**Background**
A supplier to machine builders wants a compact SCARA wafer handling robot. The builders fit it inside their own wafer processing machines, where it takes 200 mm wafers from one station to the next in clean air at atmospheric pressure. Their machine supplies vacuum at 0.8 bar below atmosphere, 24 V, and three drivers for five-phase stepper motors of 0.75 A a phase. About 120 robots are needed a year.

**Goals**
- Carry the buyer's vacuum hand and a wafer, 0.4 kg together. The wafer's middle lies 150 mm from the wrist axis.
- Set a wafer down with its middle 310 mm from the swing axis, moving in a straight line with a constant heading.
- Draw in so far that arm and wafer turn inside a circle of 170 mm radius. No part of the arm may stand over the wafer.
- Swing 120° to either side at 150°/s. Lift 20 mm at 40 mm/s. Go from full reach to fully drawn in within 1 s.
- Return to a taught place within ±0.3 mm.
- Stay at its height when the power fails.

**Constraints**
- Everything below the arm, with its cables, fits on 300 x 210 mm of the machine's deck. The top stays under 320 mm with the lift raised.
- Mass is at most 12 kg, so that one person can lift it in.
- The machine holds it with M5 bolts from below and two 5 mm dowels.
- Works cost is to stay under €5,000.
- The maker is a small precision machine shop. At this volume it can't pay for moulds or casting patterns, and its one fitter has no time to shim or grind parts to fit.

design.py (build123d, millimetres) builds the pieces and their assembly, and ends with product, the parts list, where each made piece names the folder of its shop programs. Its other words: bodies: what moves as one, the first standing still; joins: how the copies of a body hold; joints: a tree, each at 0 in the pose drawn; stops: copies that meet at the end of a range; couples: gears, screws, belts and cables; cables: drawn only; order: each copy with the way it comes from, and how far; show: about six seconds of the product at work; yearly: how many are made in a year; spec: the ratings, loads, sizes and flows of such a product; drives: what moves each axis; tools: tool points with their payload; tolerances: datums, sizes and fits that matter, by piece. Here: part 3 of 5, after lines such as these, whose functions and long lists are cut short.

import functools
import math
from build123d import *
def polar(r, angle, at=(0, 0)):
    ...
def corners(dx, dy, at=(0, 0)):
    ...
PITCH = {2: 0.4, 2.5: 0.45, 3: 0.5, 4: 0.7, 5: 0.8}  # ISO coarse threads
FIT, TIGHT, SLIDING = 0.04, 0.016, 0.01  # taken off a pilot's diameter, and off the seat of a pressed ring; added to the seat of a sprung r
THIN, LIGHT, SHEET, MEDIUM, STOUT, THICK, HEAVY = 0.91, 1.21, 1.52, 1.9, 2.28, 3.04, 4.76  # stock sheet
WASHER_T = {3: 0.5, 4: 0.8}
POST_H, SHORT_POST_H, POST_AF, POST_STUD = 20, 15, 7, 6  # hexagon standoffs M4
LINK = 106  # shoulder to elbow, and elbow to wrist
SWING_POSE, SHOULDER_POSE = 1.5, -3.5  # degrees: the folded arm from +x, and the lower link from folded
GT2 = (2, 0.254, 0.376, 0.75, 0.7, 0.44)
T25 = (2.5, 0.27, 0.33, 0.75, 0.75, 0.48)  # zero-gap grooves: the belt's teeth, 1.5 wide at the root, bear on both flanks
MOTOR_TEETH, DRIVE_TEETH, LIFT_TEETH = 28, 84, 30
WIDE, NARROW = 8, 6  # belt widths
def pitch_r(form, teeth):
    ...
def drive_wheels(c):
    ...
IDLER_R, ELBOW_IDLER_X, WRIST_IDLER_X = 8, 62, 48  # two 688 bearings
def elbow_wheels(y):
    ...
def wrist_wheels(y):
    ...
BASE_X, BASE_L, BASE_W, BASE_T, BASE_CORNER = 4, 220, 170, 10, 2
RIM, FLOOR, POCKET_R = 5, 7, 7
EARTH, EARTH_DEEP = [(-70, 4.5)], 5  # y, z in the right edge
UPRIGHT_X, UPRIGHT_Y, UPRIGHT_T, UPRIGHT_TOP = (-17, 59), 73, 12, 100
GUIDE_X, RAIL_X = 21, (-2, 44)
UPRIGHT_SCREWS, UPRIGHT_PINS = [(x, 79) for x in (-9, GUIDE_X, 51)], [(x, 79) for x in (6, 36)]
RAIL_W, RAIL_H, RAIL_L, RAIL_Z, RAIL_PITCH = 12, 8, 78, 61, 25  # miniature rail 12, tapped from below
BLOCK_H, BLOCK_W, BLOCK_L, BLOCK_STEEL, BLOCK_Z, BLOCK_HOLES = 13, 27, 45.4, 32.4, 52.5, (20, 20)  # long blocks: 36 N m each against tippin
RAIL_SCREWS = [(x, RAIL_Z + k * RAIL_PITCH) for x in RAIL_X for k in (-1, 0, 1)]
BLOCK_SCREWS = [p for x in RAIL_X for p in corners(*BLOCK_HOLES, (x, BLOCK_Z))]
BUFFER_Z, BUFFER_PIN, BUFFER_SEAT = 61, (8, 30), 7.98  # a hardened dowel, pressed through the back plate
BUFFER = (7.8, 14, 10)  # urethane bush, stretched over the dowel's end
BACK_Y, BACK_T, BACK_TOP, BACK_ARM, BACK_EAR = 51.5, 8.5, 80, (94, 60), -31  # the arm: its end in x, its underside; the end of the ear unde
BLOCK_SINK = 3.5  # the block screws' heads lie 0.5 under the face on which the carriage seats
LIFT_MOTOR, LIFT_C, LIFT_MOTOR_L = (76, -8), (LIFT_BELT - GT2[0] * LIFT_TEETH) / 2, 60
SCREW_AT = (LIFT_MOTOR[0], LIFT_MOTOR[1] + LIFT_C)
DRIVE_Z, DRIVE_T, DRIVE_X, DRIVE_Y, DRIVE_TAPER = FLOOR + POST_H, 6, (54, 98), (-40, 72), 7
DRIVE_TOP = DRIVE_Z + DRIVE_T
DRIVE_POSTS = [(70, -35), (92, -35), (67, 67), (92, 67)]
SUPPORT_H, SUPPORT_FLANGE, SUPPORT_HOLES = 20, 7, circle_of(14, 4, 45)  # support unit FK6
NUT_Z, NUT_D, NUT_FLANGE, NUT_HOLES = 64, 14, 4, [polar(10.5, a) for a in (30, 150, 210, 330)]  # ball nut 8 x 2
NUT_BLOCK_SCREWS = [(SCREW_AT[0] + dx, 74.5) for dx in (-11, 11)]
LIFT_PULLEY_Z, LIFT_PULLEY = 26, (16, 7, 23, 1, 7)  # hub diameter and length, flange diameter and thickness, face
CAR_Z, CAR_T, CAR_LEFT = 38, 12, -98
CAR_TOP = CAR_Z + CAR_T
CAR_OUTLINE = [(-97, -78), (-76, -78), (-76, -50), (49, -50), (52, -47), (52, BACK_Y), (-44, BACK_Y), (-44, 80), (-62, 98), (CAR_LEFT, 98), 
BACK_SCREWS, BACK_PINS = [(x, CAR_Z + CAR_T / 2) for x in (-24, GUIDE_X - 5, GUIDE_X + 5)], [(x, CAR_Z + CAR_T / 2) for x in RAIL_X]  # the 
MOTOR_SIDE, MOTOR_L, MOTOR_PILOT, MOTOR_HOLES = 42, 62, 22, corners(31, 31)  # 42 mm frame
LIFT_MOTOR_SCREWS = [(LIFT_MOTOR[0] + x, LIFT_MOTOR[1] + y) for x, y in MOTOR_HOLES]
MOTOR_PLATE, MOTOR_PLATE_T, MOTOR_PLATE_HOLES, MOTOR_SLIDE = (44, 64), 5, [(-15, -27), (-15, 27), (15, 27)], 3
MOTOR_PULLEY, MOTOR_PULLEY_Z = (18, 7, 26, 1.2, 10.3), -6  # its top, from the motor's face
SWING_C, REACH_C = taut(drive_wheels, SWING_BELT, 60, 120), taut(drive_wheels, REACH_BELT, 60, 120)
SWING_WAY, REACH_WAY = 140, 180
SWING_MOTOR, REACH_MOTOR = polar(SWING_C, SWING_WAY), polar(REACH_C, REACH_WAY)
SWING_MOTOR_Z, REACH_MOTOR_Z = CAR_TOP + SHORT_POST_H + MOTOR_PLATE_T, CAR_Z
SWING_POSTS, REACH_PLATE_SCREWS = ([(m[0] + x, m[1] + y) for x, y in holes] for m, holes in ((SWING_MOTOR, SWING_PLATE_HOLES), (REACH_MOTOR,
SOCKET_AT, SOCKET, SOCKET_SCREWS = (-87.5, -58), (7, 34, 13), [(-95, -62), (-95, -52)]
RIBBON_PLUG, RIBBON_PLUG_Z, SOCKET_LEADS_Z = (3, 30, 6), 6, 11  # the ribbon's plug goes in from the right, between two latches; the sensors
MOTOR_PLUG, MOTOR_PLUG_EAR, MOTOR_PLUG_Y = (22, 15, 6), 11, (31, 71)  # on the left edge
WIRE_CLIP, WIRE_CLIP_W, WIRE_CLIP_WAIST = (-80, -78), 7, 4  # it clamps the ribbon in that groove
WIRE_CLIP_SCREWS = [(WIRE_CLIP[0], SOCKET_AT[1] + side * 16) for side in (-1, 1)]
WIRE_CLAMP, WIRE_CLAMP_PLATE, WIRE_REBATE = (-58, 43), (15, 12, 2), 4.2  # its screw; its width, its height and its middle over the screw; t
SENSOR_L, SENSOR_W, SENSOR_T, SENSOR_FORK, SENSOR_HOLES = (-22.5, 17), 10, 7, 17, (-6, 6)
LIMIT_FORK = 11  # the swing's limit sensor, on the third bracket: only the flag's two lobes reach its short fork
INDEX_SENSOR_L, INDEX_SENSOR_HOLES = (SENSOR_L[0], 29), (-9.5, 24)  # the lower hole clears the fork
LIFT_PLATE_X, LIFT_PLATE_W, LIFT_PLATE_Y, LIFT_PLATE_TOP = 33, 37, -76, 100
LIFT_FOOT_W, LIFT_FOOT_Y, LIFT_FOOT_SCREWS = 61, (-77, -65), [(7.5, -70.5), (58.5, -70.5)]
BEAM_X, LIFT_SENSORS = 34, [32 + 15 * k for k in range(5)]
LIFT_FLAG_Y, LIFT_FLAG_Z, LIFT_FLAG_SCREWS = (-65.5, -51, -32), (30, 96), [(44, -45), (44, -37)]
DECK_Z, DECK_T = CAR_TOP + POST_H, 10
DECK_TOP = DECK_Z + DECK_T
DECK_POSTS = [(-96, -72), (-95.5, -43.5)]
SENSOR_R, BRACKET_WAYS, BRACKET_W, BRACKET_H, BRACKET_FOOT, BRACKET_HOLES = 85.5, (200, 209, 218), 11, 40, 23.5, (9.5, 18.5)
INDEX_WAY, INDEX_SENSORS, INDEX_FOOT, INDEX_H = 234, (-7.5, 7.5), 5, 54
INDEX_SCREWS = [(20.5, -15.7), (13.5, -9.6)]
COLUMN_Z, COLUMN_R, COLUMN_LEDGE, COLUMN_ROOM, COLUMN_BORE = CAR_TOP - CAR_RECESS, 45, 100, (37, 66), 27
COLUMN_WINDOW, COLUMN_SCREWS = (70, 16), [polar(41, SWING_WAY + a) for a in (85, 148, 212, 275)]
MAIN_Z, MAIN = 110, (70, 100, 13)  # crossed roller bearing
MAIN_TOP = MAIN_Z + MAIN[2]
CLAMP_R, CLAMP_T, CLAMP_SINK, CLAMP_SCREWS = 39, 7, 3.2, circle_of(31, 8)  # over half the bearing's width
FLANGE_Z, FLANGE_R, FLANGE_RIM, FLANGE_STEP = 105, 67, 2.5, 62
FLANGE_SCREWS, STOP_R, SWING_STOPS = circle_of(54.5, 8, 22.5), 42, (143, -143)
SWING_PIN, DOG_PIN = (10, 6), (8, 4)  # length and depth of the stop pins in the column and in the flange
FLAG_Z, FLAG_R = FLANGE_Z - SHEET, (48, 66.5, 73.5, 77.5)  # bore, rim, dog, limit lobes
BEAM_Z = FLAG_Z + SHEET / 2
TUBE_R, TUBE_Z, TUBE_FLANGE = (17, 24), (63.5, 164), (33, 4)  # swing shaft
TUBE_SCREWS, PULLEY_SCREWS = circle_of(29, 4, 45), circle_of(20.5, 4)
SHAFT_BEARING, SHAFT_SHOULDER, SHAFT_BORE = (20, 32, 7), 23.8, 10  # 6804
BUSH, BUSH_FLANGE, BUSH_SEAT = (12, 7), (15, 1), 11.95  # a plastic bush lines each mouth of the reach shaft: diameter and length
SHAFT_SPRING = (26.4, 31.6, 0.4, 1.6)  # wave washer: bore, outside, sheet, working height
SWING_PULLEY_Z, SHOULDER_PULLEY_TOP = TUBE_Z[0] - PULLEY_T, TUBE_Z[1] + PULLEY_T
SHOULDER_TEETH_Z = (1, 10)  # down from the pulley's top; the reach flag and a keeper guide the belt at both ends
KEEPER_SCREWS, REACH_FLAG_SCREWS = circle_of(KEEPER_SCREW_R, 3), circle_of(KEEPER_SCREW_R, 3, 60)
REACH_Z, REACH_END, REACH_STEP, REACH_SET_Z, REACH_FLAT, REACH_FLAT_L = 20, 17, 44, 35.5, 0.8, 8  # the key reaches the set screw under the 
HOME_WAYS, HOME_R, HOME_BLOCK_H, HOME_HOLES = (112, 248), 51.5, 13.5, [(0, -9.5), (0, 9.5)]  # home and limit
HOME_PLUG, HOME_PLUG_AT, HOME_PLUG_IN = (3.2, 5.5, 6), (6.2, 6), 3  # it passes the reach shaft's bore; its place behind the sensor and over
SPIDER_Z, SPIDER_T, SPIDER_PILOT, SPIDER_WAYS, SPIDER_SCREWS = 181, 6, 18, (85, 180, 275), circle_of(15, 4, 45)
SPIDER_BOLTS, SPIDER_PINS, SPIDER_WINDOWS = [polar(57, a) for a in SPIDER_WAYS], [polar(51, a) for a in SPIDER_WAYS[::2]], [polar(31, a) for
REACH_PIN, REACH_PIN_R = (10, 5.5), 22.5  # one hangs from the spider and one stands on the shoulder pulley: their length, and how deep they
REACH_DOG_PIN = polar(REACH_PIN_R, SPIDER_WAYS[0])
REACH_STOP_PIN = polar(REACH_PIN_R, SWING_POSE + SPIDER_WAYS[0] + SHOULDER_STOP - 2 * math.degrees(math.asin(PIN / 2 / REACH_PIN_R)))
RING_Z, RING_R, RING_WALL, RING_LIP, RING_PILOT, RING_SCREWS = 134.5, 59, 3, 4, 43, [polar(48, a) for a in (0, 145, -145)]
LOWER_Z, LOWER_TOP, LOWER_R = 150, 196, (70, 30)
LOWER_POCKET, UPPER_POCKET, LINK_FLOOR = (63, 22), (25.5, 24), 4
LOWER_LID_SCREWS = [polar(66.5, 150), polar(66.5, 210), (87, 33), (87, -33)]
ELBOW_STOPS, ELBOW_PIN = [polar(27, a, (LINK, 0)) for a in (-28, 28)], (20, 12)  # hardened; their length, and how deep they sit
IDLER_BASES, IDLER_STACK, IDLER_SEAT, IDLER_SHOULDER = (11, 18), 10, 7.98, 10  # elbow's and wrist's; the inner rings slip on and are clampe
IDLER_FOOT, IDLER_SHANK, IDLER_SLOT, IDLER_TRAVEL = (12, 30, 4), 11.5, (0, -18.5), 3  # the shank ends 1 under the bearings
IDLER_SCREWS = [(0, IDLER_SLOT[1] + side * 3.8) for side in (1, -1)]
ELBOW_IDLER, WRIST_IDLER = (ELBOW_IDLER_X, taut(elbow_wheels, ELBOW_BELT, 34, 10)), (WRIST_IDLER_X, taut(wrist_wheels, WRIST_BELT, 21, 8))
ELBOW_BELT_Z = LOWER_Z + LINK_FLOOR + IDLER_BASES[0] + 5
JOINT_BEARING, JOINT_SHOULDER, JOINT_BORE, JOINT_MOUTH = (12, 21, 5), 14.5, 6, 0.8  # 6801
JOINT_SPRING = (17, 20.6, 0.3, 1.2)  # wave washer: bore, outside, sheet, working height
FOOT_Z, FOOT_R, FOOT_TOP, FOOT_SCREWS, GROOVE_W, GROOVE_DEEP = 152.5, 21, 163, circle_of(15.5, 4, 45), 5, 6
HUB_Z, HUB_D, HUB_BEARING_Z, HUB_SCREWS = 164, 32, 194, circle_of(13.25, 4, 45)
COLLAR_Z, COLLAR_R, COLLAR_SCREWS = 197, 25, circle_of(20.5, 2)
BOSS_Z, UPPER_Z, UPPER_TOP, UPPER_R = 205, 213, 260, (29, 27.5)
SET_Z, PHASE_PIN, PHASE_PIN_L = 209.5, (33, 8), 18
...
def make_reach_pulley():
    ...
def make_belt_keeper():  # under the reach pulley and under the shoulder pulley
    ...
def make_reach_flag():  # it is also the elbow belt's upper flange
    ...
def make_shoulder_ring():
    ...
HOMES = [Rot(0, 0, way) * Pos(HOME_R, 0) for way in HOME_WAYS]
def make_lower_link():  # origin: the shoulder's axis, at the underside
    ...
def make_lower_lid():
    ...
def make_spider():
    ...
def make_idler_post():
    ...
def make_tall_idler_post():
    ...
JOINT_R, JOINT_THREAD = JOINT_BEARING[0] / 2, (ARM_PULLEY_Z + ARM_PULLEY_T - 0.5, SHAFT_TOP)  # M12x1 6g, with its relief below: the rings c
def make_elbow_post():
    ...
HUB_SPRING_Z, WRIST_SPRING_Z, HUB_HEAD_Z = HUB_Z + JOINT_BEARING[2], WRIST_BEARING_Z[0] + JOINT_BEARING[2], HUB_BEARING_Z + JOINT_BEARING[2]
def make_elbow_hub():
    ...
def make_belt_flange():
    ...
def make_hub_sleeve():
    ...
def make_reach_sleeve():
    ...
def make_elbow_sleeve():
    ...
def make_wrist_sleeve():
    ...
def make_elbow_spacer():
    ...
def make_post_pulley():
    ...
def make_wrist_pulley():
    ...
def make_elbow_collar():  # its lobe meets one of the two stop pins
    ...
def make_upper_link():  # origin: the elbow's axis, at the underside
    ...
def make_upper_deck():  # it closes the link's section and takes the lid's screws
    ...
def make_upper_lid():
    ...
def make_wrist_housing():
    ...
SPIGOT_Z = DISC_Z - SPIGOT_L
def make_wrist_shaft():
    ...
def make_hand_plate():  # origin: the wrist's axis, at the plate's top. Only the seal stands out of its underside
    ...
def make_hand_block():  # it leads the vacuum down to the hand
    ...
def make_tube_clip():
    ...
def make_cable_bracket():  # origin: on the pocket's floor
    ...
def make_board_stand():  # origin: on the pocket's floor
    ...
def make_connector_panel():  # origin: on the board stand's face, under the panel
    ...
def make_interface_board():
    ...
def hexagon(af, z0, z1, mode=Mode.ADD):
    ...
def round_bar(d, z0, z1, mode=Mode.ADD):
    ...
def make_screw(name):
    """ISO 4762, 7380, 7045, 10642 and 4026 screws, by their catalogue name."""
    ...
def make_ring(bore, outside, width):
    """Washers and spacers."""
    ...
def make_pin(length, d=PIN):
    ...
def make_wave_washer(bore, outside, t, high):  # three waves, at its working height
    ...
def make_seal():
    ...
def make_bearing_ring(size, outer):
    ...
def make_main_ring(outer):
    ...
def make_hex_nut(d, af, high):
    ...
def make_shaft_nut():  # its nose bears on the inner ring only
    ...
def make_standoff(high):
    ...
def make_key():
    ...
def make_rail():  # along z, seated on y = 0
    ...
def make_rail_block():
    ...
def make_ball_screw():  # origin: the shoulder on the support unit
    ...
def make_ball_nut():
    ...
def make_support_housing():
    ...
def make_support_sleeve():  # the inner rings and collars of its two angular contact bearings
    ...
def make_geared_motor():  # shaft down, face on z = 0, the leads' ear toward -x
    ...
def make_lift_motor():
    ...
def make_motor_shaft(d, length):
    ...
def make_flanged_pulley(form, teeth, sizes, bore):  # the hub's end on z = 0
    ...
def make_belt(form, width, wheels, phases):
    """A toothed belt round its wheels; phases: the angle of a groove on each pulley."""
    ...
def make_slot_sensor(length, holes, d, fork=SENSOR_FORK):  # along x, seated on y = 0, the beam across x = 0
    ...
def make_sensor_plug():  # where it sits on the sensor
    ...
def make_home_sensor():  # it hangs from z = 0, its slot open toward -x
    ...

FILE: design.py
def make_home_plug():  # it points down
    thick, wide, high = HOME_PLUG
    with BuildPart() as plug:
        Box(*HOME_PLUG, align=ON)
        for side in (-1, 1):  # keys
            slab((thick / 2 - 0.8, thick), (side * (wide / 2 - 0.8), side * wide), (0, HOME_PLUG_IN), Mode.SUBTRACT)
    return plug.part


def make_shaft_bush():  # origin: under its flange
    with BuildPart() as bush:
        revolve(half_section([(SHAFT_BORE / 2, BUSH_FLANGE[1] - BUSH[1]), (BUSH[0] / 2, BUSH_FLANGE[1] - BUSH[1], 0.3), (BUSH[0] / 2, 0), (BUSH_FLANGE[0] / 2, 0), (BUSH_FLANGE[0] / 2, BUSH_FLANGE[1]), (SHAFT_BORE / 2, BUSH_FLANGE[1])]), Axis.Z)
        fillet(bush.faces().sort_by(Axis.Z)[-1].inner_wires()[0].edges(), BUSH_FLANGE[1])
    return bush.part


def make_ribbon_socket():  # origin: on the carriage's top
    (long, wide, high), (out, plug_w, plug_h) = SOCKET, RIBBON_PLUG
    face, level = long / 2, (RIBBON_PLUG_Z - plug_h / 2, RIBBON_PLUG_Z + plug_h / 2)
    with BuildPart() as socket:
        Box(*SOCKET, align=ON)
        slab((face, face + out), (-plug_w / 2, plug_w / 2), level)  # the ribbon's plug
        for side in (-1, 1):  # latches
            slab((face, face + out + 1.2), (side * (plug_w / 2 + 0.5), side * wide / 2), level)
            slab((face + out, face + out + 1.2), (side * (plug_w / 2 - 1.2), side * wide / 2), level)
        slab((-11, -face), (-7.5, 9.5), (0, 2))
        drill(top([(x - SOCKET_AT[0], y - SOCKET_AT[1]) for x, y in SOCKET_SCREWS], 2), 3.2, 2)
    return socket.part


def make_motor_plug():  # seated on z = 0, its leads along x
    long, wide, high = MOTOR_PLUG
    with BuildPart() as plug:
        Box(long, wide, high, align=ON)
        slab((-5, -4.5), (-wide, wide), (high - 0.6, high), Mode.SUBTRACT)  # where its halves part
        slab((-9, -1), (-1.5, 1.5), (high - 0.6, high + 0.8))  # latch
        slab((-4, 4), (wide / 2, MOTOR_PLUG_EAR + 4), (0, 2))
        drill(top([(0, MOTOR_PLUG_EAR)], 2), 3.2, 2)
    return plug.part


def make_lead_clip():  # origin: on top of the motor's ear, at its edge
    with BuildPart() as clip:
        slab((-2, 7), (-5, 5), (0, 4))
        fillet(clip.edges().filter_by(Axis.Z).group_by(Axis.X)[-1], 2)
        slab((-2, 0), (-5, 5), (-18, 0))
        with Locations((-4.5, 0, -18)):
            Cylinder(4.2, 7, align=ON)
            Cylinder(2.5, 7, align=ON, mode=Mode.SUBTRACT)
    return clip.part


def make_nipple():  # origin: where its shank goes into the block
    barbs = [point for z in (2, 4) for point in ((0.7, z), (0.9, z))]
    with BuildPart() as nipple:
        revolve(half_section([(0.52, -NIPPLE_SHANK), (0.8, -NIPPLE_SHANK), (0.8, 0), *barbs, (0.7, NIPPLE_L), (0.52, NIPPLE_L)]), Axis.Z)
    return nipple.part


def make_fibre_head():  # seated on y = 0, looking up
    wide, thick, high = EYE
    with BuildPart() as head:
        slab((-wide / 2, wide / 2), (0, thick), (-high / 2, high / 2))
        drill(top([(x, thick / 2) for x in (-2.5, 2.5)], high / 2), 3.4, 0.6)  # lenses
        drill(back([(x - EYE_AT[0], z - EYE_AT[1]) for x, z in EYE_SCREWS], thick), 3.2, thick)
    return head.part


def make_vacuum_switch():  # origin: its lower front corner, on the bracket
    long, deep, high = SWITCH
    with BuildPart() as switch:
        slab((0, long), (0, deep), (0, high))
        chamfer(switch.edges().filter_by(Axis.Y).group_by(Axis.X)[-1].sort_by(Axis.Z)[0], 1.5)
        slab((0, 11), (0, deep), (-14, 0))  # port block
        slab((long, long + 1), (2, 8), (2, 8))  # setting knob
        slab((11, 20.5), (0, 0.5), (0, high), Mode.SUBTRACT)
        slab((15, 20.5), (0, 1.2), (6, 25), Mode.SUBTRACT)
        for z in (9, 18):  # catches
            slab((17, 20), (0, 3), (z, z + 4.5), Mode.SUBTRACT)
        drill(left([(y - CABLE_Y[0] - 1, z - SWITCH_Z) for y, z in SWITCH_SCREWS], 0), 3, 8)
    return switch.part


def make_amplifier_head():  # origin: its lower front corner, on the stand
    wide, _, high = AMP
    with BuildPart() as head:
        slab((-wide, 0), (0, 18), (0, high))
        slab((-14, -10.5), (-0.8, 18), (high - 4, high + 3.5))  # the fibres' lock lever
        for y in range(2, 17, 2):  # its ribs
            slab((-14, -10.5), (y, y + 0.8), (high + 3, high + 3.5), Mode.SUBTRACT)
        slab((-15.5, -11), (0, 1), (7.8, 8.6), Mode.SUBTRACT)
        slab((-10.5, -3.5), (9, 14), (high, high + 1.5))
        with Locations(*front([(x - STAND_X, z - AMP_Z) for x, z in FIBRES], 0)):
            Cylinder(3, 1.5, align=ON)
        drill(front([(x - STAND_X, z - AMP_Z) for x, z in FIBRES], -1.5), 3, 6)
    return head.part


def make_amplifier_window():
    with BuildPart() as window:
        slab((1 - AMP[0], -1), (18, 26), (0, AMP[2]))
    return window.part


def make_amplifier_body():
    wide, long, high = AMP
    with BuildPart() as body:
        slab((-wide, 0), (26, long), (0, high))
        fillet(body.edges().filter_by(Axis.Y).group_by(Axis.Z)[-1], 1)
        drill(right([(y - AMP_Y, z - AMP_Z) for y, z in AMP_SCREWS], 0), 3, 8)
    return body.part


def make_ferrule():
    with BuildPart() as ferrule:
        round_bar(3, -6, 11)
        chamfer(ferrule.edges().sort_by(Axis.Z)[-1], 0.4)
    return ferrule.part


@functools.cache
def make_board_plug(ways):  # header and plug, 2.5 mm pitch
    half = 1.25 * ways + 1.2
    with BuildPart() as plug:
        slab((-half + 0.5, half - 0.5), (-2.6, 2.6), (0, 3))
        slab((-half, half), (-3.2, 3.2), (3, PLUG_H))
        for k in range(ways - 1):
            x = 2.5 * (k + 1 - ways / 2)
            slab((x - 0.4, x + 0.4), (-3.2, -2.6), (6, 10), Mode.SUBTRACT)
            slab((x - 0.4, x + 0.4), (2.6, 3.2), (6, 10), Mode.SUBTRACT)
        slab((-half, half), (2.7, 3.2), (14.5, PLUG_H), Mode.SUBTRACT)
    return plug.part


def make_connector(flange, shell, spacing):  # its flange lies on the panel's inner face, z = 0; the shell goes through it, and the wires come from below
    with BuildPart() as connector:
        Box(*flange, CONNECTOR_FLANGE, align=UNDER)
        Box(*shell, CONNECTOR_BACK, align=UNDER)
        with BuildSketch():
            Polygon(*[(x * shell[0] / 2, y * (shell[1] / 2 - (x > 0))) for x, y in ((-1, -1), (1, -1), (1, 1), (-1, 1))], align=None)
            offset(amount=-0.6, mode=Mode.SUBTRACT)
        extrude(amount=6)
        slab((-1.2, 1.2), (2.5 - shell[1] / 2, shell[1] / 2 - 2.5), (0, 5))  # contacts
        drill(top([(0, side * spacing / 2) for side in (-1, 1)], 0), 2.5, CONNECTOR_FLANGE)
    return connector.part


def make_jack_screw():
    with BuildPart() as jack:
        hexagon(4.5, 0, 4.5)
        round_bar(2.5, -5, 0)
        round_bar(2.5, 1, 4.5, Mode.SUBTRACT)
    return jack.part


def make_vacuum_inlet():  # its hexagon lies on the panel's inner face, z = 0
    with BuildPart() as inlet:
        hexagon(10, -3, 0)
        round_bar(INLET_D, -11, 11)
        round_bar(6, -13, 13)  # release collars
        round_bar(3, -13, 13, Mode.SUBTRACT)
    return inlet.part


def make_cable_band():  # like a tie, from y = 0 up
    wide, high, long = BAND
    with BuildPart() as band:
        with BuildSketch():
            with Locations((0, high / 2 + 0.3)):
                RectangleRounded(wide + 0.6, high + 0.6, 2.3)
                RectangleRounded(wide, high, 2, mode=Mode.SUBTRACT)
        extrude(amount=long / 2, both=True)
    return band.part


def make_cable_tie(wide, high, tight, loose, head=1):
    """A tie round a room of wide x high in the xy plane, from y = 0 up; its corners there are tight, the far ones loose. head: 1 on the far side, -1 on the near."""
    with BuildPart() as tie:
        with BuildSketch():
            for grow, mode in ((1.1, Mode.ADD), (0, Mode.SUBTRACT)):
                with BuildSketch(mode=Mode.PRIVATE) as loop:
                    with Locations((0, high / 2)):
                        Rectangle(wide + 2 * grow, high + 2 * grow)
                    fillet(loop.vertices().group_by(Axis.Y)[-1], loose + grow)
                    fillet(loop.vertices().group_by(Axis.Y)[0], tight + grow)
                add(loop.sketch, mode=mode)
        extrude(amount=1.8, both=True)
        with BuildSketch():
            with Locations((-wide / 2 + min(5, wide / 2), high / 2 + head * (high / 2 + 2.7))):
                RectangleRounded(6, 4.8, 1.2)
        extrude(amount=2.9, both=True)
    return tie.part


# ================================================================ places
LOWER = Rot(0, 0, SWING_POSE + SHOULDER_POSE)
ELBOW = LOWER * Pos(LINK, 0)
UPPER = ELBOW * Rot(0, 0, 180 - 2 * SHOULDER_POSE)
WRIST_END = UPPER * Pos(LINK, 0)
WRIST = WRIST_END * Rot(0, 0, SHOULDER_POSE - 180)
FLIP = Rot(180, 0, 0)
MOTORS = [Pos(*SWING_MOTOR, SWING_MOTOR_Z), Pos(*REACH_MOTOR, REACH_MOTOR_Z)]
MOTOR_PULLEY_L = MOTOR_PULLEY[1] + 2 * MOTOR_PULLEY[3] + MOTOR_PULLEY[4]
MOTOR_PULLEYS = [motor * Pos(0, 0, MOTOR_PULLEY_Z - MOTOR_PULLEY_L) for motor in MOTORS]
DRIVE_BELT_Z = MOTOR_PULLEY_Z - MOTOR_PULLEY[3] - MOTOR_PULLEY[4] / 2
LIFT_PULLEYS = bottom([LIFT_MOTOR, SCREW_AT], LIFT_PULLEY_Z)
LIFT_BELT_Z = LIFT_PULLEY_Z - LIFT_PULLEY[1] - LIFT_PULLEY[3] - LIFT_PULLEY[4] / 2
IDLERS = [LOWER * Pos(*ELBOW_IDLER, LOWER_Z + LINK_FLOOR), UPPER * Pos(*WRIST_IDLER, UPPER_Z + LINK_FLOOR)]
IDLER_BEARING = (8, 2 * IDLER_R, 5)
IDLER_BEARINGS = [idler * Pos(0, 0, base + k * IDLER_BEARING[2]) for idler, base in zip(IDLERS, IDLER_BASES) for k in (0, 1)]
IDLER_TOPS = [idler * Pos(0, 0, base + IDLER_STACK) for idler, base in zip(IDLERS, IDLER_BASES)]
SHAFT_BEARINGS = [Pos(0, 0, SWING_PULLEY_Z), Pos(0, 0, SHOULDER_PULLEY_TOP - SHAFT_BEARING[2])]
JOINT_BEARINGS = [ELBOW * Pos(0, 0, z) for z in (HUB_Z, HUB_BEARING_Z)] + [WRIST * Pos(0, 0, z) for z in WRIST_BEARING_Z]
JOINT_SPRINGS = [UPPER * Pos(0, 0, HUB_SPRING_Z), WRIST_END * Pos(0, 0, WRIST_SPRING_Z)]
BELT_FLANGES = [WRIST * Pos(0, 0, ARM_PULLEY_Z + 1) * FLIP * Rot(0, 0, 60), WRIST * Pos(0, 0, ARM_PULLEY_Z + ARM_PULLEY_T - 1) * Rot(0, 0, 60)]
KEEPERS = [LOWER * Pos(0, 0, REACH_Z), Pos(0, 0, SHOULDER_PULLEY_TOP - SHOULDER_TEETH_Z[1])]
REACH_FLAG_Z = SHOULDER_PULLEY_TOP - SHOULDER_TEETH_Z[0]
HOME_SEATS = [LOWER * home * Pos(0, 0, LOWER_Z + LINK_FLOOR + HOME_BLOCK_H) for home in HOMES]
HOME_PLUGS = [seat * Pos(HOME_PLUG_AT[0], 0, HOME_PLUG_AT[1]) for seat in HOME_SEATS]
SHAFT_BUSHES = within(LOWER, bottom([(0, 0)], REACH_Z) + top([(0, 0)], REACH_TOP))
LINE_CLAMPS = [clamp * Pos(0, 0, CABLE_GUIDE_Z) * FLIP for clamp in GUIDE_CLAMPS] + [LOWER * clamp * Pos(0, 0, SPIDER_Z + SPIDER_T) for clamp in SPIDER_CLAMPS]
HANGING = Plane(origin=(0, 0, 0), x_dir=(0, 0, 1), z_dir=(0, -1, 0)).location  # plug down, fork toward the hub
SENSORS = [Pos(BEAM_X, LIFT_PLATE_Y + SHEET, z) for z in LIFT_SENSORS] + [frame * Pos(0, 0, BEAM_Z) * HANGING for frame in BRACKETS]
INDEX_PAIR = [INDEX * Pos(0, y, BEAM_Z) * HANGING for y in INDEX_SENSORS]
LIFT_SENSOR_HOLES = [(BEAM_X + dx, z) for z in LIFT_SENSORS for dx in SENSOR_HOLES]
STAND_FACE = STAND_X + THICK
BUFFER_PLACE = back([(GUIDE_X, BUFFER_Z)], BACK_Y)[0]
MOTOR_PLUGS = left([(y, CAR_Z + CAR_T / 2) for y in MOTOR_PLUG_Y], CAR_LEFT) + [right([LIFT_PLUG], STAND_FACE)[0] * Rot(0, 0, -90)]  # swing, reach, lift
HOST_PLACE, POWER_PLACE, INLET_PLACE = back([HOST_AT, POWER_AT, INLET_AT], PANEL_Y[1] - SHEET)
BRACKET_FEET = [frame * p for frame in BRACKETS for p in top([(x, 0) for x in BRACKET_HOLES], DECK_TOP + SHEET)]
INDEX_FEET = within(INDEX, top(INDEX_SCREWS, DECK_TOP + INDEX_FOOT))
BOARD_PLACE = Plane(origin=(STAND_FACE + BOARD_GAP, *BOARD_AT), x_dir=(0, 1, 0), z_dir=(1, 0, 0)).location
AMP_PLACE = Pos(STAND_X, AMP_Y, AMP_Z)
CABLE_MID, CABLE_WIDTH, TIE_ROOM = sum(CABLE_Y) / 2, CABLE_Y[1] - CABLE_Y[0], 16.5


def tie_place(x, z, angle):
    """A tie round the cable bracket, with its bundle toward that angle in the xz plane."""
    return Plane(origin=(x, CABLE_MID, z), x_dir=(0, 1, 0), z_dir=Vector(0, 1, 0).cross(Vector(math.cos(math.radians(angle)), 0, math.sin(math.radians(angle))))).location


HARNESS_TIES = [tie_place(116, CABLE_TOP - SHEET, 90), tie_place(CABLE_X + SHEET + 1.3, CABLE_TOP - SHEET - 1.3, 135)]
FOOT_TIE = tie_place(CABLE_X + SHEET, 22, 180)
BAND_PLACE = Pos(0, CABLE_Y[0] + 1 + BAND[0] / 2 - CABLE_MID) * tie_place(BAND_X, CABLE_TOP, 90)
FOLD_TIE = Plane(origin=(146, RIBBON_Y + 9, 106), x_dir=(0, -0.8, -0.6), z_dir=(-1, 0, 0)).location
WIRE_TIES = [Pos(*BUNDLE_AT, z) * Rot(0, 0, 120) * Pos(0, -BUNDLE_D / 2) for z in BUNDLE_TIES]

# name: catalogue size and places. Screws and shaft nuts that go into metal are set with low-strength thread lock.
SCREWS = {
    "Upright screw": ("ISO4762 M4x12", bottom(UPRIGHT_SCREWS, 4.5)),
    "Earth screw": ("ISO4762 M3x4", right(EARTH, BASE_X + BASE_L / 2)),
    "Lift sensor screw": ("ISO4762 M3x8", front(LIFT_SENSOR_HOLES, LIFT_PLATE_Y - WASHER_T[3])),
    "Foot screw": ("ISO4762 M3x8", top(LIFT_FOOT_SCREWS, BASE_T + SHEET) + top(CABLE_SCREWS, FLOOR + SHEET)),
    "Stand screw": ("ISO4762 M3x8", top(STAND_SCREWS, FLOOR + THICK)),
    "Lift motor screw": ("ISO4762 M3x10", bottom(LIFT_MOTOR_SCREWS, DRIVE_Z)),
    "Support screw": ("ISO4762 M3x12", within(Pos(*SCREW_AT), top(SUPPORT_HOLES, DRIVE_TOP + SUPPORT_FLANGE))),
    "Ball nut screw": ("ISO4762 M3x8", within(Pos(*SCREW_AT), bottom(NUT_HOLES, NUT_Z - NUT_FLANGE))),
    "Drive plate screw": ("ISO4762 M4x12", top(DRIVE_POSTS, DRIVE_TOP + WASHER_T[4])),
    "Pulley set screw": ("ISO4026 M3x4", [p * right([(0, 3.5)], r + 4)[0] for p, r in zip(LIFT_PULLEYS + MOTOR_PULLEYS, (2, 2, 3.5, 3.5))]),
    "Rail screw": ("ISO4762 M4x12", back(RAIL_SCREWS, UPRIGHT_Y + UPRIGHT_T - 4.5)),
    "Block screw": ("ISO4762 M3x8", front(BLOCK_SCREWS, BACK_Y + BLOCK_SINK)),
    "Back plate screw": ("ISO4762 M4x12", back(BACK_SCREWS, BACK_Y + BACK_T - 4.2)),
    "Nut block screw": ("ISO4762 M4x12", back(NUT_BLOCK_SCREWS, BACK_Y + BACK_T - 4.2)),
    "Fibre head screw": ("ISO7380 M3x10", back(EYE_SCREWS, UPRIGHT_Y + UPRIGHT_T + EYE[1])),
    "Column screw": ("ISO4762 M4x16", bottom(COLUMN_SCREWS, CAR_Z)),
    "Motor screw": ("ISO10642 M3x10", [motor * p for motor in MOTORS for p in bottom(MOTOR_HOLES, -MOTOR_PLATE_T)]),
    "Motor plate screw": ("ISO4762 M4x12", top(SWING_POSTS, SWING_MOTOR_Z + WASHER_T[4]) + bottom(REACH_PLATE_SCREWS, CAR_Z - MOTOR_PLATE_T - WASHER_T[4])),
    "Deck screw": ("ISO4762 M4x12", top(DECK_POSTS, DECK_TOP - 4.5)),
    "Bracket screw": ("ISO4762 M3x8", [foot * Pos(0, 0, WASHER_T[3]) for foot in BRACKET_FEET]),
    "Index block screw": ("ISO4762 M3x12", [foot * Pos(0, 0, WASHER_T[3]) for foot in INDEX_FEET]),
    "Swing sensor screw": ("ISO7380 M3x8", [frame * p for frame in BRACKETS for p in right([(0, BEAM_Z + dz) for dz in SENSOR_HOLES], SHEET)]),
    "Index sensor screw": ("ISO7380 M3x12", within(INDEX * Pos(0, 0, DECK_TOP), left(INDEX_HOLES, -SENSOR_T))),
    "Clip screw": ("ISO4762 M3x6", top(LIFT_FLAG_SCREWS, CAR_TOP + LIGHT) + top(SOCKET_SCREWS, CAR_TOP + 2) + bottom(WIRE_CLIP_SCREWS, CAR_Z - LIGHT) + front([WIRE_CLAMP], CAR_OUTLINE[2][1] - LIGHT)),
    "Guide post screw": ("ISO4762 M3x16", clamp_screws(GUIDE_CLAMPS[:1], top, CAR_TOP - GUIDE_POST_SINK)),
    "Cable guide screw": ("ISO10642 M3x10", clamp_screws(LINE_CLAMPS[:1], top, LINE_CLAMP[2])),
    "Line clamp screw": ("ISO10642 M3x8", clamp_screws(LINE_CLAMPS[1:], top, LINE_CLAMP[2])),
    "Floor clamp screw": ("ISO4762 M3x8", within(FLOOR_CLAMP_PLACE, bottom(FLOOR_CLAMP_SCREWS, FLOOR_SINK - FLOOR))),
    "Motor plug screw": ("ISO4762 M3x6", [plug * Pos(0, MOTOR_PLUG_EAR, 2) for plug in MOTOR_PLUGS]),
    "Home sensor screw": ("ISO4762 M3x20", [seat * p for seat in HOME_SEATS for p in top(HOME_HOLES, 3)]),
    "Clamp ring screw": ("ISO4762 M3x10", top(CLAMP_SCREWS, MAIN_TOP + CLAMP_T - CLAMP_SINK)),
    "Flange screw": ("ISO7380 M3x12", bottom(FLANGE_SCREWS, FLAG_Z)),
    "Swing shaft screw": ("ISO4762 M3x10", top(TUBE_SCREWS, TUBE_SEAT + TUBE_FLANGE[1])),
    "Pulley screw": ("ISO4762 M3x12", bottom(PULLEY_SCREWS, SWING_PULLEY_Z + 5) + top(PULLEY_SCREWS, SHOULDER_PULLEY_TOP - 5)),
    "Reach set screw": ("ISO4026 M4x6", within(LOWER, right([(0, REACH_SET_Z)], REACH_END / 2 - REACH_FLAT + 6))),
    "Keeper screw": ("ISO7380 M3x6", [keeper * p for keeper in KEEPERS for p in bottom(KEEPER_SCREWS, -LIGHT)]),
    "Reach flag screw": ("ISO7380 M3x6", top(REACH_FLAG_SCREWS, REACH_FLAG_Z + LIGHT)),
    "Ring screw": ("ISO4762 M3x8", within(LOWER, top(RING_SCREWS, LOWER_Z + LINK_FLOOR))),
    "Post screw": ("ISO7380 M3x8", within(ELBOW, bottom(FOOT_SCREWS, LOWER_Z))),
    "Idler screw": ("ISO4762 M4x8", [stack * Pos(0, 0, WASHER_T[4]) for stack in IDLER_TOPS]),
    "Idler foot screw": ("ISO4762 M3x8", [idler * p for idler in IDLERS for p in top(IDLER_SCREWS, IDLER_FOOT[2] + WASHER_T[3])]),
    "Spider bolt": ("ISO4762 M4x12", within(LOWER, top(SPIDER_BOLTS, SPIDER_Z + SPIDER_T))),
    "Spider screw": ("ISO4762 M3x10", within(LOWER, top(SPIDER_SCREWS, SPIDER_Z + SPIDER_T))),
    "Lower lid screw": ("ISO7045 M2.5x6", within(LOWER, top(LOWER_LID_SCREWS, LOWER_TOP))),
    "Hub screw": ("ISO4762 M2.5x8", within(UPPER, top(HUB_SCREWS, UPPER_Z + LINK_FLOOR))),
    "Collar screw": ("ISO4762 M3x16", within(UPPER, top(COLLAR_SCREWS, UPPER_Z + LINK_FLOOR))),
    "Elbow set screw": ("ISO4026 M5x8", within(UPPER, back([(0, SET_Z)], HUB_D / 2 - FIT / 2 + 8))),  # 1 N m: it only takes up the pilot's play, and the four hub screws carry the torque
    "Housing screw": ("ISO10642 M3x6", within(WRIST_END, bottom(HOUSING_SCREWS, HOUSING_Z))),
    "Upper deck screw": ("ISO10642 M3x10", within(UPPER, top(UPPER_DECK_SCREWS, UPPER_DECK_Z + HEAVY))),
    "Upper lid screw": ("ISO7045 M3x6", within(UPPER, top(UPPER_LID_SCREWS, UPPER_TOP))),
    "Belt flange screw": ("ISO7380 M3x6", [flange * p for flange in BELT_FLANGES for p in top(BELT_FLANGE_SCREWS[::2], THIN)]),
    "Hand plate screw": ("ISO7380 M3x6", within(WRIST, bottom(HAND_SCREWS, HAND_TOP - HAND_T + HAND_SINK[1]))),
    "Hand block screw": ("ISO10642 M2x5", within(WRIST, bottom(HAND_BLOCK_SCREWS + CLIP_SCREW, HAND_TOP - HAND_T))),
    "Switch screw": ("ISO7380 M3x8", left(SWITCH_SCREWS, CABLE_X)),
    "Amplifier screw": ("ISO4762 M3x10", right(AMP_SCREWS, STAND_FACE)),
    "Connector screw": ("ISO4762 M3x6", right(PANEL_SCREWS, STAND_FACE + SHEET)),
    "Board screw": ("ISO7045 M3x12", within(BOARD_PLACE, top(BOARD_HOLES, BOARD_T))),
}
SMALL_WASHERS = front(LIFT_SENSOR_HOLES, LIFT_PLATE_Y) + [idler * p for idler in IDLERS for p in top(IDLER_SCREWS, IDLER_FOOT[2])] + BRACKET_FEET + INDEX_FEET
LARGE_WASHERS = top(SWING_POSTS, SWING_MOTOR_Z) + bottom(REACH_PLATE_SCREWS, CAR_Z - MOTOR_PLATE_T) + IDLER_TOPS + top(DRIVE_POSTS, DRIVE_TOP)
DOWELS = top(UPRIGHT_PINS, BASE_T - 5) + back(BACK_PINS, BACK_Y - 5) + within(LOWER, top(SPIDER_PINS, SPIDER_Z - 5))
SWING_PINS, ELBOW_PINS = top([polar(STOP_R, a) for a in SWING_STOPS], COLUMN_LEDGE - SWING_PIN[1]), within(LOWER, top(ELBOW_STOPS, LOWER_TOP - ELBOW_PIN[1]))


def screws(name):
    size, places = SCREWS[name]
    return within_all(places, make_screw(size))


def within_all(places, piece):
    return [place * piece for place in places]


if __name__ == "__main__":
    assembly = Compound(children=[
        Pos(0, 0, 0) * make_base_plate(),  # Base plate-1
        Pos(0, UPRIGHT_Y, BASE_T) * make_upright(),  # Upright-1
        *within_all([Pos(x, UPRIGHT_Y, RAIL_Z) for x in RAIL_X], make_rail()),  # Rail
        *within_all([Pos(x, UPRIGHT_Y, BLOCK_Z) for x in RAIL_X], make_rail_block()),  # Rail block
        BUFFER_PLACE * make_pin(BUFFER_PIN[1], BUFFER_PIN[0]),  # Buffer pin-1

        BUFFER_PLACE * Pos(0, 0, BUFFER_PIN[1] - BUFFER[2]) * make_ring(*BUFFER),  # Lift buffer-1
        Pos(EYE_AT[0], UPRIGHT_Y + UPRIGHT_T, EYE_AT[1]) * make_fibre_head(),  # Fibre head-1
        *within_all(top(DRIVE_POSTS, FLOOR) + top(DECK_POSTS, CAR_TOP), make_standoff(POST_H)),  # Standoff
        Pos(0, 0, DRIVE_Z) * make_drive_plate(),  # Drive plate-1
        Pos(*LIFT_MOTOR, DRIVE_TOP) * make_lift_motor(),  # Lift motor-1
        Pos(*LIFT_MOTOR, DRIVE_TOP) * make_motor_shaft(5, 24),  # Lift motor shaft-1
        *within_all(LIFT_PULLEYS, make_flanged_pulley(GT2, LIFT_TEETH, LIFT_PULLEY, 5)),  # Lift pulley
        Pos(*LIFT_MOTOR, LIFT_BELT_Z) * make_belt(GT2, NARROW, [(0, y, pitch_r(GT2, LIFT_TEETH)) for y in (0, LIFT_C)], (0, 0)),  # Lift belt-1
        Pos(*SCREW_AT, DRIVE_TOP) * make_support_housing(),  # Screw support-1
        Pos(*SCREW_AT, DRIVE_TOP) * make_support_sleeve(),  # Screw support bearing-1
        Pos(*SCREW_AT, DRIVE_TOP - 4) * make_hex_nut(6, 10, 3),  # Ball screw lock nut-1
        Pos(*SCREW_AT, DRIVE_TOP + SUPPORT_H) * make_ball_screw(),  # Ball screw-1
        Pos(*SCREW_AT, NUT_Z) * make_ball_nut(),  # Ball nut-1
        Pos(*SCREW_AT, NUT_Z) * make_nut_block(),  # Nut block-1
        Pos(0, BACK_Y, CAR_Z) * make_back_plate(),  # Back plate-1
        Pos(0, 0, CAR_Z) * make_carriage_plate(),  # Carriage plate-1
        *within_all(top(SWING_POSTS, CAR_TOP), make_standoff(SHORT_POST_H)),  # Short standoff
        MOTORS[0] * make_swing_motor_plate(),  # Swing motor plate-1
        MOTORS[1] * make_motor_plate(),  # Motor plate-1
        *within_all(MOTORS, make_geared_motor()),  # Geared motor
        *within_all(MOTORS, make_motor_shaft(8, 25)),  # Geared motor shaft
        *within_all(MOTOR_PULLEYS, make_flanged_pulley(T25, MOTOR_TEETH, MOTOR_PULLEY, 8)),  # Motor pulley
        Pos(0, 0, SWING_MOTOR_Z + DRIVE_BELT_Z) * Rot(0, 0, SWING_WAY) * make_belt(T25, WIDE, drive_wheels(SWING_C), (-SWING_WAY, -SWING_WAY)),  # Swing belt-1
        Pos(0, 0, REACH_MOTOR_Z + DRIVE_BELT_Z) * Rot(0, 0, REACH_WAY) * make_belt(T25, WIDE, drive_wheels(REACH_C), (SWING_POSE + SHOULDER_POSE - REACH_WAY, -REACH_WAY)),  # Reach belt-1
        MOTORS[1] * Pos(-MOTOR_SIDE / 2 - 1, 0, MOTOR_L) * make_lead_clip(),  # Lead clip-1
        Pos(0, 0, DECK_Z) * make_sensor_deck(),  # Sensor deck-1
        *within_all([frame * Pos(0, 0, DECK_TOP) for frame in BRACKETS], make_sensor_bracket()),  # Sensor bracket
        INDEX * Pos(0, 0, DECK_TOP) * make_index_block(),  # Index block-1
        Pos(0, 0, BASE_T) * make_lift_sensor_plate(),  # Lift sensor plate-1
        *within_all(SENSORS[:-1], make_slot_sensor(SENSOR_L, SENSOR_HOLES, 3)),  # Slot sensor
        SENSORS[-1] * make_slot_sensor(SENSOR_L, SENSOR_HOLES, 3, LIMIT_FORK),  # Swing limit sensor-1
        *within_all(INDEX_PAIR, make_slot_sensor(INDEX_SENSOR_L, INDEX_SENSOR_HOLES, 3.2)),  # Index sensor
        *within_all(SENSORS + INDEX_PAIR, make_sensor_plug()),  # Sensor plug
        Pos(BEAM_X, 0, CAR_TOP) * make_lift_flag(),  # Lift flag-1
        *within_all(HOME_SEATS, make_home_block()),  # Home block
        HOME_SEATS[0] * FLIP * make_home_sensor(),  # Reach home sensor-1
        HOME_SEATS[1] * FLIP * make_home_sensor(),  # Reach limit sensor-1
        *within_all(HOME_PLUGS, make_home_plug()),  # Reach sensor plug
        Pos(*SOCKET_AT, CAR_TOP) * make_ribbon_socket(),  # Ribbon socket-1
        *within_all(MOTOR_PLUGS, make_motor_plug()),  # Motor plug
        Pos(*WIRE_CLIP, CAR_Z) * make_wire_clip(),  # Wire clip-1
        front([WIRE_CLAMP], CAR_OUTLINE[2][1])[0] * make_wire_clamp(),  # Wire clamp-1
        FLOOR_CLAMP_PLACE * make_floor_clamp(),  # Floor clamp-1
        Pos(*GUIDE_POST_AT, GUIDE_POST_Z) * make_guide_post(),  # Guide post-1
        Pos(0, 0, CABLE_GUIDE_Z) * make_cable_guide(),  # Cable guide-1
        *within_all(LINE_CLAMPS, make_line_clamp()),  # Line clamp
        Pos(0, 0, COLUMN_Z) * make_hub_column(),  # Hub column-1
        Pos(0, 0, MAIN_Z) * make_main_ring(False),  # Main bearing inner ring-1
        Pos(0, 0, MAIN_Z) * make_main_ring(True),  # Main bearing outer ring-1
        Pos(0, 0, MAIN_TOP) * make_clamp_ring(),  # Clamp ring-1
        Pos(0, 0, FLANGE_Z) * make_hub_flange(),  # Hub flange-1
        Pos(0, 0, FLAG_Z) * make_swing_flag(),  # Swing flag-1
        Pos(0, 0, DRUM_Z) * make_hub_drum(),  # Hub drum-1
        Pos(0, 0, TUBE_Z[0]) * make_swing_shaft(),  # Swing shaft-1
        Pos(0, 0, SWING_PULLEY_Z) * make_swing_pulley(),  # Swing pulley-1
        Pos(0, 0, SHOULDER_PULLEY_TOP) * FLIP * make_shoulder_pulley(),  # Shoulder pulley-1
        *within_all(SHAFT_BEARINGS, make_bearing_ring(SHAFT_BEARING, True)),  # Shaft bearing outer ring
        *within_all(SHAFT_BEARINGS, make_bearing_ring(SHAFT_BEARING, False)),  # Shaft bearing inner ring
        SHAFT_BEARINGS[0] * Pos(0, 0, SHAFT_BEARING[2]) * make_wave_washer(*SHAFT_SPRING),  # Shaft wave washer-1
        LOWER * Pos(0, 0, REACH_Z) * make_reach_shaft(),  # Reach shaft-1
        *within_all(SHAFT_BUSHES, make_shaft_bush()),  # Shaft bush
        Pos(0, 0, SWING_PULLEY_Z + SHAFT_BEARING[2]) * make_reach_sleeve(),  # Reach sleeve-1
        Pos(0, 0, SWING_PULLEY_Z) * make_shaft_nut(),  # Shaft nut-1
        LOWER * Pos(0, 0, REACH_Z) * make_reach_pulley(),  # Reach pulley-1
        *within_all(KEEPERS, make_belt_keeper()),  # Belt keeper
        Pos(0, 0, REACH_FLAG_Z) * make_reach_flag(),  # Reach flag-1
        LOWER * Pos(0, 0, RING_Z) * make_shoulder_ring(),  # Shoulder ring-1
        LOWER * Pos(0, 0, LOWER_Z) * make_lower_link(),  # Lower link-1
        LOWER * Pos(0, 0, SPIDER_Z) * make_spider(),  # Spider-1
        LOWER * Pos(0, 0, LOWER_TOP - STOUT) * make_lower_lid(),  # Lower lid-1
        LOWER * Pos(0, 0, ELBOW_BELT_Z) * make_belt(T25, WIDE, elbow_wheels(ELBOW_IDLER[1]), (-SWING_POSE - SHOULDER_POSE, -2 * SHOULDER_POSE)),  # Elbow belt-1
        IDLERS[0] * make_idler_post(),  # Idler post-1
        IDLERS[1] * make_tall_idler_post(),  # Tall idler post-1
        *within_all(IDLER_BEARINGS, make_bearing_ring(IDLER_BEARING, False)),  # Idler inner ring
        *within_all(IDLER_BEARINGS, make_bearing_ring(IDLER_BEARING, True)),  # Idler outer ring
        ELBOW * Pos(0, 0, FOOT_Z) * make_elbow_post(),  # Elbow post-1
        UPPER * Pos(0, 0, HUB_Z) * make_elbow_hub(),  # Elbow hub-1
        *within_all(BELT_FLANGES, make_belt_flange()),  # Belt flange
        *within_all(JOINT_BEARINGS, make_bearing_ring(JOINT_BEARING, False)),  # Joint bearing inner ring
        *within_all(JOINT_BEARINGS, make_bearing_ring(JOINT_BEARING, True)),  # Joint bearing outer ring
        *within_all(JOINT_SPRINGS, make_wave_washer(*JOINT_SPRING)),  # Joint wave washer
        UPPER * Pos(0, 0, HUB_SPRING_Z + JOINT_SPRING[3]) * make_hub_sleeve(),  # Hub sleeve-1
        ELBOW * Pos(0, 0, HUB_HEAD_Z) * make_elbow_spacer(),  # Elbow spacer-1
        ELBOW * Pos(0, 0, HUB_Z + JOINT_BEARING[2]) * make_elbow_sleeve(),  # Elbow sleeve-1
        ELBOW * Pos(0, 0, ARM_PULLEY_Z) * make_post_pulley(),  # Post pulley-1
        *within_all([joint * Pos(JOINT_R - KEY_DEEP, 0, KEY_Z) for joint in (ELBOW, WRIST)], make_key()),  # Key
        *within_all([joint * Pos(0, 0, ARM_PULLEY_Z + ARM_PULLEY_T) for joint in (ELBOW, WRIST)], make_hex_nut(12, 15, 2.5)),  # Bearing nut
        UPPER * Pos(0, 0, COLLAR_Z) * make_elbow_collar(),  # Elbow collar-1
        UPPER * Pos(0, 0, UPPER_Z) * make_upper_link(),  # Upper link-1
        UPPER * Pos(0, 0, UPPER_DECK_Z) * make_upper_deck(),  # Upper deck-1
        UPPER * Pos(0, 0, UPPER_TOP - SHEET) * make_upper_lid(),  # Upper lid-1
        UPPER * Pos(0, 0, WRIST_BELT_Z) * make_belt(T25, NARROW, wrist_wheels(WRIST_IDLER[1]), (2 * SHOULDER_POSE, SHOULDER_POSE)),  # Wrist belt-1
        WRIST_END * Pos(0, 0, HOUSING_Z) * make_wrist_housing(),  # Wrist housing-1
        WRIST * Pos(0, 0, SPIGOT_Z) * make_wrist_shaft(),  # Wrist shaft-1
        WRIST * Pos(0, 0, WRIST_BEARING_Z[0] + JOINT_BEARING[2]) * make_wrist_sleeve(),  # Wrist sleeve-1
        WRIST * Pos(0, 0, ARM_PULLEY_Z) * make_wrist_pulley(),  # Wrist pulley-1
        WRIST * Pos(0, 0, HAND_TOP) * make_hand_plate(),  # Hand plate-1
        WRIST * Pos(*VACUUM_PORT, HAND_TOP - HAND_T + SEAL_GROOVE[2] - SEAL[1] / 2) * make_seal(),  # Port seal-1
        WRIST * Pos(0, 0, HAND_TOP) * make_hand_block(),  # Hand block-1
        WRIST * Pos(0, 0, HAND_TOP) * make_tube_clip(),  # Tube clip-1
        WRIST * right([(VACUUM_PORT[1], HAND_TOP + NIPPLE_Z)], NIPPLE_X)[0] * make_nipple(),  # Nipple-1
        Pos(0, 0, FLOOR) * make_cable_bracket(),  # Cable bracket-1
        Pos(CABLE_X + SHEET, CABLE_Y[0] + 1, SWITCH_Z) * make_vacuum_switch(),  # Vacuum switch-1
        Pos(0, 0, FLOOR) * make_board_stand(),  # Board stand-1
        AMP_PLACE * make_amplifier_head(),  # Amplifier head-1
        AMP_PLACE * make_amplifier_window(),  # Amplifier window-1
        AMP_PLACE * make_amplifier_body(),  # Amplifier body-1
        *within_all(front(FIBRES, AMP_Y - 1.5), make_ferrule()),  # Fibre ferrule
        *within_all(within(BOARD_PLACE, top(BOARD_HOLES, -BOARD_GAP)), make_ring(3.2, 6, BOARD_GAP)),  # Board spacer
        BOARD_PLACE * make_interface_board(),  # Interface board-1
        *within_all(within(BOARD_PLACE, top(SMALL_PLUGS, BOARD_T)), make_board_plug(3)),  # Small plug
        BOARD_PLACE * Pos(*REACH_PLUG, BOARD_T) * make_board_plug(6),  # Reach plug-1
        BOARD_PLACE * Pos(*BRAKE_PLUG, BOARD_T) * make_board_plug(2),  # Brake plug-1
        BOARD_PLACE * Pos(*LARGE_PLUG, BOARD_T) * Rot(0, 0, 90) * make_board_plug(4),  # Large plug-1
        BOARD_PLACE * Pos(*SUPPLY_PLUG, BOARD_T) * Rot(0, 0, 90) * make_board_plug(5),  # Supply plug-1
        Pos(STAND_FACE, 0, PANEL_Z[0]) * make_connector_panel(),  # Connector panel-1
        HOST_PLACE * make_connector(*HOST),  # Host connector-1
        POWER_PLACE * make_connector(*POWER),  # Motor connector-1
        *within_all(back(JACK_SCREWS, PANEL_Y[1]), make_jack_screw()),  # Jack screw
        INLET_PLACE * make_vacuum_inlet(),  # Vacuum inlet-1
        INLET_PLACE * Pos(0, 0, SHEET) * make_hex_nut(INLET_D, 10, 2),  # Inlet nut-1
        BAND_PLACE * make_cable_band(),  # Cable band-1
        *within_all(HARNESS_TIES, make_cable_tie(CABLE_WIDTH, TIE_ROOM, 0.1, 3)),  # Harness tie
        FOOT_TIE * make_cable_tie(CABLE_WIDTH, TIE_ROOM, 0.1, 6, -1),  # Foot tie-1
        FOLD_TIE * make_cable_tie(CABLE_WIDTH - 4, TIE_ROOM + 2, 4, 4),  # Fold tie-1
        *within_all(WIRE_TIES, make_cable_tie(BUNDLE_D, BUNDLE_D, 3.1, 3.1)),  # Wire tie
        *within_all(DOWELS, make_pin(10)),  # Dowel
        *within_all(SWING_PINS, make_pin(SWING_PIN[0])),  # Swing stop pin
        Pos(STOP_R, 0, FLANGE_Z + DOG_PIN[1] - DOG_PIN[0]) * make_pin(DOG_PIN[0]),  # Swing dog pin-1
        Pos(*REACH_STOP_PIN, SHOULDER_PULLEY_TOP - REACH_PIN[1]) * make_pin(REACH_PIN[0]),  # Reach stop pin-1
        LOWER * Pos(*REACH_DOG_PIN, SPIDER_Z + REACH_PIN[1] - REACH_PIN[0]) * make_pin(REACH_PIN[0]),  # Reach stop pin-2
        *within_all(ELBOW_PINS, make_pin(ELBOW_PIN[0])),  # Elbow stop pin
        UPPER * Pos(*PHASE_PIN, UPPER_Z + LINK_FLOOR - PHASE_PIN_L) * make_pin(PHASE_PIN_L),  # Phase pin-1
        *within_all(SMALL_WASHERS, make_ring(3.2, 7, WASHER_T[3])),  # Washer M3
        *within_all(LARGE_WASHERS, make_ring(4.3, 9, WASHER_T[4])),  # Washer M4
        *screws("Upright screw"),  # Upright screw
        *screws("Earth screw"),  # Earth screw
        *screws("Lift sensor screw"),  # Lift sensor screw
        *screws("Foot screw"),  # Foot screw
        *screws("Stand screw"),  # Stand screw
        *screws("Lift motor screw"),  # Lift motor screw
        *screws("Support screw"),  # Support screw
        *screws("Ball nut screw"),  # Ball nut screw
        *screws("Drive plate screw"),  # Drive plate screw
        *screws("Pulley set screw"),  # Pulley set screw
        *screws("Rail screw"),  # Rail screw
        *screws("Block screw"),  # Block screw
        *screws("Back plate screw"),  # Back plate screw
        *screws("Nut block screw"),  # Nut block screw
        *screws("Fibre head screw"),  # Fibre head screw
        *screws("Column screw"),  # Column screw
        *screws("Motor screw"),  # Motor screw
        *screws("Motor plate screw"),  # Motor plate screw
        *screws("Deck screw"),  # Deck screw
        *screws("Bracket screw"),  # Bracket screw
        *screws("Index block screw"),  # Index block screw
        *screws("Swing sensor screw"),  # Swing sensor screw
        *screws("Index sensor screw"),  # Index sensor screw
        *screws("Clip screw"),  # Clip screw
        *screws("Guide post screw"),  # Guide post screw
        *screws("Cable guide screw"),  # Cable guide screw
        *screws("Line clamp screw"),  # Line clamp screw
        *screws("Floor clamp screw"),  # Floor clamp screw
        *screws("Motor plug screw"),  # Motor plug screw
        *screws("Home sensor screw"),  # Home sensor screw
        *screws("Clamp ring screw"),  # Clamp ring screw
        *screws("Flange screw"),  # Flange screw
        *screws("Swing shaft screw"),  # Swing shaft screw
        *screws("Pulley screw"),  # Pulley screw
        *screws("Reach set screw"),  # Reach set screw
        *screws("Keeper screw"),  # Keeper screw
        *screws("Reach flag screw"),  # Reach flag screw
        *screws("Ring screw"),  # Ring screw
        *screws("Post screw"),  # Post screw
        *screws("Idler screw"),  # Idler screw
        *screws("Idler foot screw"),  # Idler foot screw
        *screws("Spider bolt"),  # Spider bolt
        *screws("Spider screw"),  # Spider screw
        *screws("Lower lid screw"),  # Lower lid screw
        *screws("Hub screw"),  # Hub screw
        *screws("Collar screw"),  # Collar screw
        *screws("Elbow set screw"),  # Elbow set screw
        *screws("Housing screw"),  # Housing screw
        *screws("Upper deck screw"),  # Upper deck screw
        *screws("Upper lid screw"),  # Upper lid screw
        *screws("Belt flange screw"),  # Belt flange screw
        *screws("Hand plate screw"),  # Hand plate screw
        *screws("Hand block screw"),  # Hand block screw
        *screws("Switch screw"),  # Switch screw
        *screws("Amplifier screw"),  # Amplifier screw
        *screws("Connector screw"),  # Connector screw
        *screws("Board screw"),  # Board screw
    ])


# ================================================================ product
UP, DOWN, LEFT, RIGHT, FRONT, BACK = (0, 0, 1), (0, 0, -1), (-1, 0, 0), (1, 0, 0), (0, -1, 0), (0, 1, 0)
ALU, STRONG_ALU, SHEET_ALU, BAR_STEEL, SHEET_STEEL = "aluminium 6061-T6", "aluminium 7075-T6", "aluminium 5052-H32", "stainless steel 303", "stainless steel 304"
BLACK, BRIGHT = "#16171b anodised aluminium", "stainless steel"


def point(place, x=0, y=0, z=0):
    return [round(v, 3) for v in (place * Pos(x, y, z)).position]


def heading(place, way):
    return [round(v, 4) for v in Vector(point(place, *way)) - place.position]


def copies(name, *numbers):
    """The copies of a piece with these numbers; of a screw without numbers, all."""
    return [f"{name}-{n}" for n in numbers or range(1, len(SCREWS[name][1]) + 1)]


def firsts(*names):
    return [f"{name}-1" for name in names]


def threads(d, places, depth, male=False, pitch=None):
    return [{"male": male, "d": d, "pitch": pitch or PITCH[d], "from": point(p), "to": point(p, z=-depth)} for p in places]


def shaft_thread(d, pitch, z0, z1, male=True):
    return threads(d, top([(0, 0)], z1), z1 - z0, male, pitch)


def made(material, finish, *names):
    return {name: {"folder": name.lower().replace(" ", "_"), "material": material, "finish": finish} for name in names}


def bought(name, material, finish, grams, **more):
    return {"bought": name, "material": material, "finish": finish, "grams": grams, **more}


def timing_belt(form, width, length, grams):
    return bought(f"timing belt {'T2.5' if form is T25 else 'round-tooth 2 mm'}, {width} wide, endless, {length} long, {length / form[0]:.0f} teeth", "rubber", "black rubber", grams, flexible=True)


def standoff(high):
    return bought(f"male-female hexagon standoff M4 x {high} + {POST_STUD}, 7 across flats, nickel-plated brass", "brass", "nickel", round(0.33 * high),
                  threads=shaft_thread(4, None, -POST_STUD, 0) + shaft_thread(4, None, high - 9, high, False))


def wave_washer(sizes, size, free, newtons, grams):
    return bought(f"wave spring washer for bearing {size}, {sizes[1]} x {sizes[0]} x {sizes[2]}, {free} high when free, {newtons} N at {sizes[3]}", "spring steel", "bright steel", grams, flexible=True)

def connector(name, sizes, grams):
    return bought(name, "PBT-GF30", "nickel", grams, threads=threads(2.5, top([(0, side * sizes[2] / 2) for side in (-1, 1)], 0), CONNECTOR_FLANGE))


GEARED_MOTOR = "5-phase stepper motor 42 mm, 0.75 A a phase, with planetary gearhead 7.2:1, 0.7 N m, backlash 3 arcmin"
BRAKE_MOTOR = "5-phase stepper motor 42 mm, 0.75 A a phase, 0.13 N m, with power-off brake 24 V 2 W"
RAIL, BALL_SCREW = "profile rail and carriage miniature 12, long, tapped from below, 78 long, 3.72 kN", "ball screw and nut 8 x 2, thread 51 long, 1.3 kN, end machined to order"
SUPPORT, MAIN_BEARING = "ball screw support unit FK6 with two angular contact bearings", "crossed roller bearing 70 x 100 x 13, split inner ring, 27.7 kN"
AMPLIFIER = "fibre-optic sensor amplifier 24 V 40 mA"
MOTOR_THREADS, SENSOR_THREADS = threads(3, bottom(MOTOR_HOLES, 0), 6), threads(3, front([(x, 0) for x in SENSOR_HOLES], 0), SENSOR_T)

PIECES = {
    **made("mild steel S235", "#9a9183 nickel-plated steel", "Base plate"),
    **made(ALU, BLACK, "Upright", "Drive plate", "Nut block", "Back plate", "Carriage plate", "Motor plate", "Swing motor plate", "Sensor deck", "Index block", "Home block", "Hub column", "Hub flange", "Hub drum",
           "Lower link", "Lower lid", "Spider", "Upper link", "Upper deck"),
    **made(SHEET_ALU, BLACK, "Upper lid", "Swing flag", "Reach flag", "Lift flag", "Board stand"),
    **made(STRONG_ALU, "anodised aluminium", "Swing shaft", "Swing pulley", "Shoulder pulley", "Reach pulley", "Elbow hub", "Post pulley", "Wrist pulley"),
    **made(ALU, "aluminium", "Reach sleeve", "Idler post", "Tall idler post"),
    **made(BAR_STEEL, BRIGHT, "Clamp ring", "Reach shaft", "Shoulder ring", "Elbow post", "Elbow spacer", "Elbow sleeve", "Wrist sleeve", "Elbow collar", "Wrist housing", "Wrist shaft", "Hand plate", "Hand block", "Tube clip"),
    **made(SHEET_STEEL, BRIGHT, "Sensor bracket", "Lift sensor plate", "Wire clip", "Wire clamp", "Belt flange", "Belt keeper"),
    **made("steel DC01", "#c9ab6e yellow zinc steel", "Cable bracket"),
    **made("steel DC01", "#1c1c1f black zinc steel", "Connector panel"),
    **made("FR4", "green", "Interface board"),
    **made(ALU, BLACK, "Floor clamp", "Guide post", "Line clamp"),
    **made(SHEET_STEEL, BRIGHT, "Cable guide"),
    **made(ALU, "aluminium", "Hub sleeve"),
    "Rail": bought(RAIL, "bearing steel", "ground steel", 52, threads=threads(4, back([(0, k * RAIL_PITCH) for k in (-1, 0, 1)], 0), 6)),
    "Rail block": bought(RAIL, "bearing steel", "ground steel", 54, threads=threads(3, front(corners(*BLOCK_HOLES), -BLOCK_H), 3.5)),
    "Buffer pin": bought(f"hardened dowel pin {BUFFER_PIN[0]} m6 x {BUFFER_PIN[1]}, steel, ISO 8734", "hardened steel, 60 HRC", "ground steel", 11.8),
    "Lift buffer": bought(f"urethane bush {BUFFER[0]} x {BUFFER[1]} x {BUFFER[2]}, 90 Shore A", "polyurethane rubber", "black rubber", 1.3),
    "Standoff": standoff(POST_H),
    "Short standoff": standoff(SHORT_POST_H),
    "Lift motor": bought(BRAKE_MOTOR, "steel", "#4e1d10 paint", 415, threads=MOTOR_THREADS),
    "Lift motor shaft": bought(BRAKE_MOTOR, "steel", "bright steel", 5),
    "Lift pulley": bought(f"timing pulley GT2, {LIFT_TEETH} teeth, 6 mm belt, bore 5", "aluminium", "aluminium", 10, threads=threads(3, right([(0, LIFT_PULLEY[1] / 2)], LIFT_PULLEY[0] / 2), 5.5)),
